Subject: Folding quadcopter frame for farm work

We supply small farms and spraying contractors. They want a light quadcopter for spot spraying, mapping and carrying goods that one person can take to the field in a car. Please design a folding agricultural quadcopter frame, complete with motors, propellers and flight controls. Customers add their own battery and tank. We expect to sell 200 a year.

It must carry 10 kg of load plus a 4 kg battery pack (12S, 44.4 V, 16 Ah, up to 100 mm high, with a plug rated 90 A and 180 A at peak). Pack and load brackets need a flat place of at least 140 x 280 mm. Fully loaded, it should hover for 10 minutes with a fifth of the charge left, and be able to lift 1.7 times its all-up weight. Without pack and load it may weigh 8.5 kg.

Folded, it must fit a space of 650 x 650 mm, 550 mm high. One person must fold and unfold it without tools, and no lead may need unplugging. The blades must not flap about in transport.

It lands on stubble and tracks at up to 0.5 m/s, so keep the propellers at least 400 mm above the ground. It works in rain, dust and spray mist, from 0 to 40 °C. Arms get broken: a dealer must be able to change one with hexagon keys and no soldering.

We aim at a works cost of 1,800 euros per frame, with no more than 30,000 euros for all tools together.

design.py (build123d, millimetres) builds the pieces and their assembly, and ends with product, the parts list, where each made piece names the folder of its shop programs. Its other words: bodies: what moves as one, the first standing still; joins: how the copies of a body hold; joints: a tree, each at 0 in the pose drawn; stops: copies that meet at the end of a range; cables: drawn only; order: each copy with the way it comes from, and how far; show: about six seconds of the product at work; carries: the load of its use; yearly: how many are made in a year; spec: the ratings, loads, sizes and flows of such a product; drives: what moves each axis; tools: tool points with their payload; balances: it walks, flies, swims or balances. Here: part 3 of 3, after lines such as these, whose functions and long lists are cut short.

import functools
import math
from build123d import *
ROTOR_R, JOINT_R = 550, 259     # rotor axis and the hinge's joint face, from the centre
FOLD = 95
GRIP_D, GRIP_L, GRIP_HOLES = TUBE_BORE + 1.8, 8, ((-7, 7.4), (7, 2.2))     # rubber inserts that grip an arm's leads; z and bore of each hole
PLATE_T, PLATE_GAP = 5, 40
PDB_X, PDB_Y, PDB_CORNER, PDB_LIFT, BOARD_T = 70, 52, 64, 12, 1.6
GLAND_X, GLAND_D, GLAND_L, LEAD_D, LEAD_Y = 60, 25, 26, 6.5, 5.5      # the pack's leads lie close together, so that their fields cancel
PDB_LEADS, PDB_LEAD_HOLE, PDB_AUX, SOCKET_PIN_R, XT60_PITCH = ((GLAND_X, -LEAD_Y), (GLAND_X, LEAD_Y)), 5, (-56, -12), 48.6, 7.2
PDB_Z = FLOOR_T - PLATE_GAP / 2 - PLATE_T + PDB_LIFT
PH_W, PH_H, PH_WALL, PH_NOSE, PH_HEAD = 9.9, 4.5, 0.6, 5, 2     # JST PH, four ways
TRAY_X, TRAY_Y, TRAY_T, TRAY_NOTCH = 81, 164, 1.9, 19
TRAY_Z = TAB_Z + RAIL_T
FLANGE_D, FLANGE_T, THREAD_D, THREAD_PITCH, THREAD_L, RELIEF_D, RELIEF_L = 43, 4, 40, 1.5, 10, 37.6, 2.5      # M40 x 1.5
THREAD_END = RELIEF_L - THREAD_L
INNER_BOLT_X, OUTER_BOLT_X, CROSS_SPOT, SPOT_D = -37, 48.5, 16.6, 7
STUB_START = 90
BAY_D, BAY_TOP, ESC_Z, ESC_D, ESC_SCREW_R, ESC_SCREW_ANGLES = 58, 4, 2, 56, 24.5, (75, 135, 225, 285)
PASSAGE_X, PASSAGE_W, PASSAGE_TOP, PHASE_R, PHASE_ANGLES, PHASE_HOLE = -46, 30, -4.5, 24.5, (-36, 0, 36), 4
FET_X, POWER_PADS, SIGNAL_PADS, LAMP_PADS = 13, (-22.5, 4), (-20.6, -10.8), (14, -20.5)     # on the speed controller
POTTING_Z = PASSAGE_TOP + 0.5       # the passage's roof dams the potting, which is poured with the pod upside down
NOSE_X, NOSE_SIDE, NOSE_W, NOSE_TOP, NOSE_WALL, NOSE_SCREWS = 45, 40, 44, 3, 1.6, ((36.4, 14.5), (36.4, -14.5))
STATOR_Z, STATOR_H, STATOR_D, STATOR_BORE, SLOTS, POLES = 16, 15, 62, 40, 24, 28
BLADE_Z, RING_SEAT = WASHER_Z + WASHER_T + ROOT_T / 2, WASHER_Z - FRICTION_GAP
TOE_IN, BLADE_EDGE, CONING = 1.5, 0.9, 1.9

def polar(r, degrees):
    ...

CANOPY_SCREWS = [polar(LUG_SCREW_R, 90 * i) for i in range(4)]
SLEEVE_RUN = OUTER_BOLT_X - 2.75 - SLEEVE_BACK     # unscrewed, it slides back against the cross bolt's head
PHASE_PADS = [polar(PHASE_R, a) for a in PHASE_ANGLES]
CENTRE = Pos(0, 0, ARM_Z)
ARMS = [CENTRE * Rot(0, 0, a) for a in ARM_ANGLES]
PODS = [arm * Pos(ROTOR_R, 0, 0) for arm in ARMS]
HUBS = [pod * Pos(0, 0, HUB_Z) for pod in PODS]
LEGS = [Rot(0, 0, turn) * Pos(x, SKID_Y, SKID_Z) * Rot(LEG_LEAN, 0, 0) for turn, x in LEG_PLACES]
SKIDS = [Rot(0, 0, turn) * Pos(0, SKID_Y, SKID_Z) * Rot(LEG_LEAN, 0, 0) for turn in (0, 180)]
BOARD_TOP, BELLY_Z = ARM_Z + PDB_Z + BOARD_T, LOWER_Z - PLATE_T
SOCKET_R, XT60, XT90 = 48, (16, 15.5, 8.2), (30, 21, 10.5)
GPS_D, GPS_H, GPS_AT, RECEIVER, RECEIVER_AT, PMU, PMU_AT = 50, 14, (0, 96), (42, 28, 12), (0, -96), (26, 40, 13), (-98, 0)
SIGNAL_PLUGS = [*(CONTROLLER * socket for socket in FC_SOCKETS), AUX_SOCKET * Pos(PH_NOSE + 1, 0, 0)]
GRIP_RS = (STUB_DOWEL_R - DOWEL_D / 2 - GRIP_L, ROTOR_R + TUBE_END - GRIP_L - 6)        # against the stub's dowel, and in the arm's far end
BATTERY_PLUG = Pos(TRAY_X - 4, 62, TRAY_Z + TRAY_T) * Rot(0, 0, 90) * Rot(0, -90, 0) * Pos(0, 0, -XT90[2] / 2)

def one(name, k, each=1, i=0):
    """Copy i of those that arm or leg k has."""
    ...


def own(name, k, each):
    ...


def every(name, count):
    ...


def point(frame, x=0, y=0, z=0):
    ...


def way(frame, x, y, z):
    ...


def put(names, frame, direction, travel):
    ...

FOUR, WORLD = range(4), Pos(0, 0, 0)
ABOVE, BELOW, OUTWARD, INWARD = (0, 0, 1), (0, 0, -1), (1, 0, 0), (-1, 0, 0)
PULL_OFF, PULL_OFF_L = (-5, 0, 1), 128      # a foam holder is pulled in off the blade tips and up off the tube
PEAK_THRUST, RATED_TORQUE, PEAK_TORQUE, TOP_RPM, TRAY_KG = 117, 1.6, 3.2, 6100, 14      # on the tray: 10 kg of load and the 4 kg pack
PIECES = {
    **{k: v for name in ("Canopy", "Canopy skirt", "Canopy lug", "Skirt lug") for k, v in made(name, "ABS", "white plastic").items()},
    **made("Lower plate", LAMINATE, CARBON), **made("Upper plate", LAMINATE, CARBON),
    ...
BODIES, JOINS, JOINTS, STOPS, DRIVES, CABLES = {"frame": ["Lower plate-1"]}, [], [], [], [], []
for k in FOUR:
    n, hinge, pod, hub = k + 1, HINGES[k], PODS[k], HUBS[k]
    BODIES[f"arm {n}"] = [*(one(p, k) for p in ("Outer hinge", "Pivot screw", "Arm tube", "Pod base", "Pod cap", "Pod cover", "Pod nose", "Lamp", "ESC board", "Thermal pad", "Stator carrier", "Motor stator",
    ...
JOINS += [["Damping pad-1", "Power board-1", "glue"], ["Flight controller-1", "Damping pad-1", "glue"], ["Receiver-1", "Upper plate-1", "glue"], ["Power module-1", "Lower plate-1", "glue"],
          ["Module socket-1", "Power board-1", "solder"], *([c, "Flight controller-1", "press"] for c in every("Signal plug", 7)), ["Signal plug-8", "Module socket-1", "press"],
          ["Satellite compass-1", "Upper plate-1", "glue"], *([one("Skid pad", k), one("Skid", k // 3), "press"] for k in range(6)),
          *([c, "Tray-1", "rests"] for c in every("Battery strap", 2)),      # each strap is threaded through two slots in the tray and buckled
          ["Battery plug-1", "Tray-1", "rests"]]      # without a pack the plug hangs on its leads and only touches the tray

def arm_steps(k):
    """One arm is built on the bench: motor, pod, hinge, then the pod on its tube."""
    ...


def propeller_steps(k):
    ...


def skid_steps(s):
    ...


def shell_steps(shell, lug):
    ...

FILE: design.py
# The frame is built up open, on its legs; the arms are laid into it from above and plugged in, then the canopy goes on, and the propellers and blade holders last.
ORDER = [
    {"put": ["Lower plate-1"]}, put(every("Leg socket", 4), WORLD, BELOW, 20), put(every("Socket screw", 16), WORLD, ABOVE, 20),
    put("Lead gland-1", WORLD, BELOW, 15), put("Gland nut-1", WORLD, ABOVE, 15), put("Power module-1", WORLD, ABOVE, 30),
    *(step for k in FOUR for step in ({"group": f"saddle {k + 1}", "steps": [{"put": [one("Lower clamp", k)]}, put(one("Stub dowel", k), WORLD, BELOW, 15)]}, put(f"@saddle {k + 1}", WORLD, ABOVE, 30))),
    put(own("Plate screw", 0, 16), WORLD, BELOW, 15), put(every("Board spacer", 4), WORLD, ABOVE, 15),
    {"group": "board", "steps": [{"put": ["Power board-1"]}, put([*every("Arm socket", 4), "Module socket-1"], WORLD, ABOVE, 15)]}, put("@board", WORLD, ABOVE, 30),
    put(every("Board screw", 4), WORLD, ABOVE, 30), put(every("Board nut", 4), WORLD, BELOW, 15), put("Damping pad-1", WORLD, ABOVE, 20), put("Flight controller-1", WORLD, ABOVE, 30),
    {"group": "skirt", "steps": shell_steps("Canopy skirt-1", "Skirt lug")}, put("@skirt", WORLD, ABOVE, 100),
    *(step for k in FOUR for step in (put(one("Leg tube", k), LEGS[k], BELOW, 40), put(one("Socket pinch screw", k), LEGS[k], OUTWARD, 20),
                                      put(one("Leg collar", k), LEGS[k], BELOW, 260), put(own("Collar screw", k, 2), LEGS[k], OUTWARD, 15))),
    put(every("Tray rail", 2), WORLD, ABOVE, 25), {"put": ["Tray-1"], "path": [[0, 0, 0.5], [200, 0, 0]]}, put(every("Tray screw", 4), WORLD, ABOVE, 25), put(every("Tray nut", 4), WORLD, BELOW, 20),
    {"put": every("Battery strap", 2), "in_place": "threaded"}, put("Battery plug-1", WORLD, ABOVE, 20),
    *(step for s in range(2) for step in ({"group": f"skid {s + 1}", "steps": skid_steps(s)}, put(f"@skid {s + 1}", SKIDS[s], BELOW, 30), put(own("Tee pinch screw", s, 2), SKIDS[s], (0, 1, 0), 20))),
    *(step for k in FOUR for step in ({"group": f"arm {k + 1}", "steps": arm_steps(k)}, put(f"@arm {k + 1}", WORLD, ABOVE, 60),
                                      put(one("Upper clamp", k), WORLD, ABOVE, 30), put(own("Clamp screw", k, 4), WORLD, ABOVE, 40))),
    put("Upper plate-1", WORLD, ABOVE, 30), put(own("Plate screw", 1, 16), WORLD, ABOVE, 20), put(["Satellite compass-1", "Receiver-1"], WORLD, ABOVE, 20),
    *({"put": [one("Arm plug", k)], "path": [[v * 8 for v in way(ARMS[k], *OUTWARD)], [0, 0, 50]]} for k in FOUR),
    *(put(one("Signal plug", k), place, OUTWARD, 10) for k, place in enumerate(SIGNAL_PLUGS)),
    {"group": "canopy", "steps": [*shell_steps("Canopy-1", "Canopy lug"), put(every("Canopy insert", 4), WORLD, BELOW, 15)]}, put("@canopy", WORLD, ABOVE, 80),
    *({"put": [one("Canopy screw", k)], "path": [[0, 0, -80], [round(x), round(y), 0]]} for k, (x, y) in enumerate(CANOPY_SCREWS)),
    *(step for k in FOUR for step in (*propeller_steps(k), {"put": [one("Blade holder", k)], "path": [[v * 48 for v in way(ARMS[k], *INWARD)], [0, 0, 60]]})),
]


def cable(d, colour, *stops):
    """Each stop: body, frame, point and direction in that frame."""
    return {"d": d, "finish": f"{colour} rubber", "through": [[body, point(frame, *p), way(frame, *heading)] for body, frame, p, heading in stops]}


LAY_R, LAY_PITCH = 8.5, 76


def helix(x, angle, quarters):
    return [((x + i * LAY_PITCH / 4, *polar(LAY_R, angle + 90 * i)), (LAY_PITCH / math.tau, *polar(LAY_R, angle + 90 * i + 90))) for i in range(quarters + 1)]


def arm_run(k, side, z):
    """From grip to grip, past the cross bolts. The lead is coiled in the arm, where it stores 30 mm like a spring; the fold takes 23, and bends it at R24."""
    grips = [[((r + x, 0, z), OUTWARD) for x in (-1, GRIP_L + 1)] for r in GRIP_RS]
    stops = [*grips[0], *(((JOINT_R + x, 5.8 * side, 3.5), OUTWARD) for x in (INNER_BOLT_X, -20, 26)), *helix(325, 90 - 90 * side, 6), *grips[1]]
    return [("frame" if p[0] < JOINT_R else f"arm {k + 1}", ARMS[k], p, heading) for p, heading in stops]


def plug_end(i, heading):
    return "frame", SIGNAL_PLUGS[i], (PH_HEAD, 0, PH_H / 2), heading


# Rails
#   44.4 V (50.4 full): 12S pack on the tray (not part of the frame), XT90-S plug, two 8 AWG leads gripped by the gland, power board. The plug is the isolator.
#     62 A hovering at 21 kg. The power board's shunts tell the flight controller the pack's current, and it keeps a climb to the plug's 180 A, which still lifts twice that weight
#     each motor: two 35 A fuses side by side against a short, XT60 socket, two 12 AWG cores in a braid against chafing in the hinge, ESC board, three phase leads; 15.5 A hovering, 53 A peak.
#       Each ESC board has its own shunt, and holds its motor to 61 A and 6,100 rpm, blocked or free
#     power module: 2 A fuse and a keyed plug on the power board; plus, ground and the current signal
#   5 V 3 A: power module to the flight controller, which feeds receiver and satellite compass through their leads
#   12 V and 3.3 V: made on each ESC board for its gate drivers, processor and lamp
# Signals: throttle and ground from the flight controller to each ESC board. Radio disarm or a lost throttle signal stops the motors.
PLUG_Z, (POWER_Z, SIGNAL_Z) = PDB_Z + BOARD_T + XT60[2] / 2, (z for z, d in GRIP_HOLES)
for k in FOUR:
    arm, pod, body = ARMS[k], PODS[k], f"arm {k + 1}"
    CABLES += [cable(8, "black", ("frame", arm, (SOCKET_R + XT60[0] + 12, 0, PLUG_Z), OUTWARD), *arm_run(k, 1, POWER_Z),
                     (body, pod, (-36, 0, PASSAGE_TOP - 4.2), OUTWARD), (body, pod, (POWER_PADS[0], 0, POTTING_Z - 2), (1, 0, 0.45))),
               cable(2.5, "white", plug_end(k, OUTWARD), ("frame", arm, (STUB_START - 5, 0, SIGNAL_Z), OUTWARD), *arm_run(k, -1, SIGNAL_Z),
                     (body, pod, (-44, -6, -2), (0.2, -0.3, -1)), (body, pod, (-35, -8.5, -9.5), OUTWARD), (body, pod, (*SIGNAL_PADS, -1), (0.6, -0.3, 1))),
               cable(1.6, "black", (body, pod, (*LAMP_PADS, ESC_Z - BOARD_T), BELOW), (body, pod, (27, 0, -15.2), OUTWARD), (body, pod, (NOSE_X - 7, 0, -15.2), OUTWARD)),
               *(cable(2.4, "black", (body, pod, (x, y, ESC_Z), ABOVE), (body, pod, (x, y, STATOR_Z - 2.5), ABOVE)) for x, y in PHASE_PADS)]
for (x, y), colour in zip(PDB_LEADS, ("red", "black")):
    CABLES.append(cable(LEAD_D, colour, ("frame", CENTRE, (x, y, PDB_Z), BELOW), ("frame", WORLD, (x, y, BELLY_Z - GLAND_L), BELOW), ("frame", BATTERY_PLUG, (XT90[0], y, XT90[2] / 2), INWARD)))
PMU_FACE, PMU_Z, DECK_Z = PMU_AT[0] + PMU[0] / 2, (PMU[2] - PLATE_GAP) / 2, PLATE_GAP / 2 + PLATE_T
CABLES += [cable(3, "red", plug_end(7, OUTWARD), ("frame", CENTRE, (PDB_AUX[0] - 10, PDB_AUX[1], 9), INWARD), ("frame", CENTRE, (PMU_FACE, PDB_AUX[1], PMU_Z + 3), (-1, 0, -0.5))),
           cable(2.5, "black", ("frame", CENTRE, (PMU_FACE, 0, PMU_Z + 3), (1, 0, 0.5)), plug_end(4, INWARD)),
           *(cable(2.5, "black", ("frame", CENTRE, (x, y - math.copysign(side / 2, y), DECK_Z + 5), (0, -y, 0)), plug_end(i, INWARD)) for i, (x, y), side in ((5, GPS_AT, GPS_D), (6, RECEIVER_AT, RECEIVER[1])))]

HOLDERS = {f"holder {k + 1}": PULL_OFF_L for k in FOUR}
SPREAD = {f"blade {k + 1}{tag}": 90 + TOE_IN for k in FOUR for tag in "ab"}
product = {
    "name": "Folding agricultural quadcopter", "yearly": 200, "pieces": PIECES, "bodies": BODIES, "joins": JOINS, "joints": JOINTS, "stops": STOPS, "drives": DRIVES,
    "balances": True, "tools": [{"on": "Tray-1", "at": [0, 0, TRAY_Z + TRAY_T], "payload_kg": TRAY_KG}], "carries": [{"on": ["Tray-1"], "newtons": 10 * TRAY_KG}],
    "cables": CABLES, "order": ORDER,
    "show": [{"move": HOLDERS, "seconds": 0.4}, {"move": SPREAD, "seconds": 0.8}, {"move": {f"rotor {k + 1}": 1440 for k in FOUR}, "seconds": 2.5, "steady": True},
             {"move": dict.fromkeys(SPREAD, 0), "seconds": 0.6}, {"move": dict.fromkeys(HOLDERS, 0), "seconds": 0.3},
             {"move": {f"lock {k + 1}.{motion}": end for k in FOUR for motion, end in (("slide", SLEEVE_RUN), ("turn", -360 * THREAD_END / THREAD_PITCH))}, "seconds": 0.7}, {"move": {f"fold {k + 1}": FOLD for k in FOUR}, "seconds": 1.2}],
    "spec": {"grams": 6500, "volts": 50,
             "loads": [{"on": one("Propeller hub", k), "newtons": PEAK_THRUST, "way": ABOVE, "at": point(HUBS[k], z=BLADE_Z)} for k in FOUR]},
}
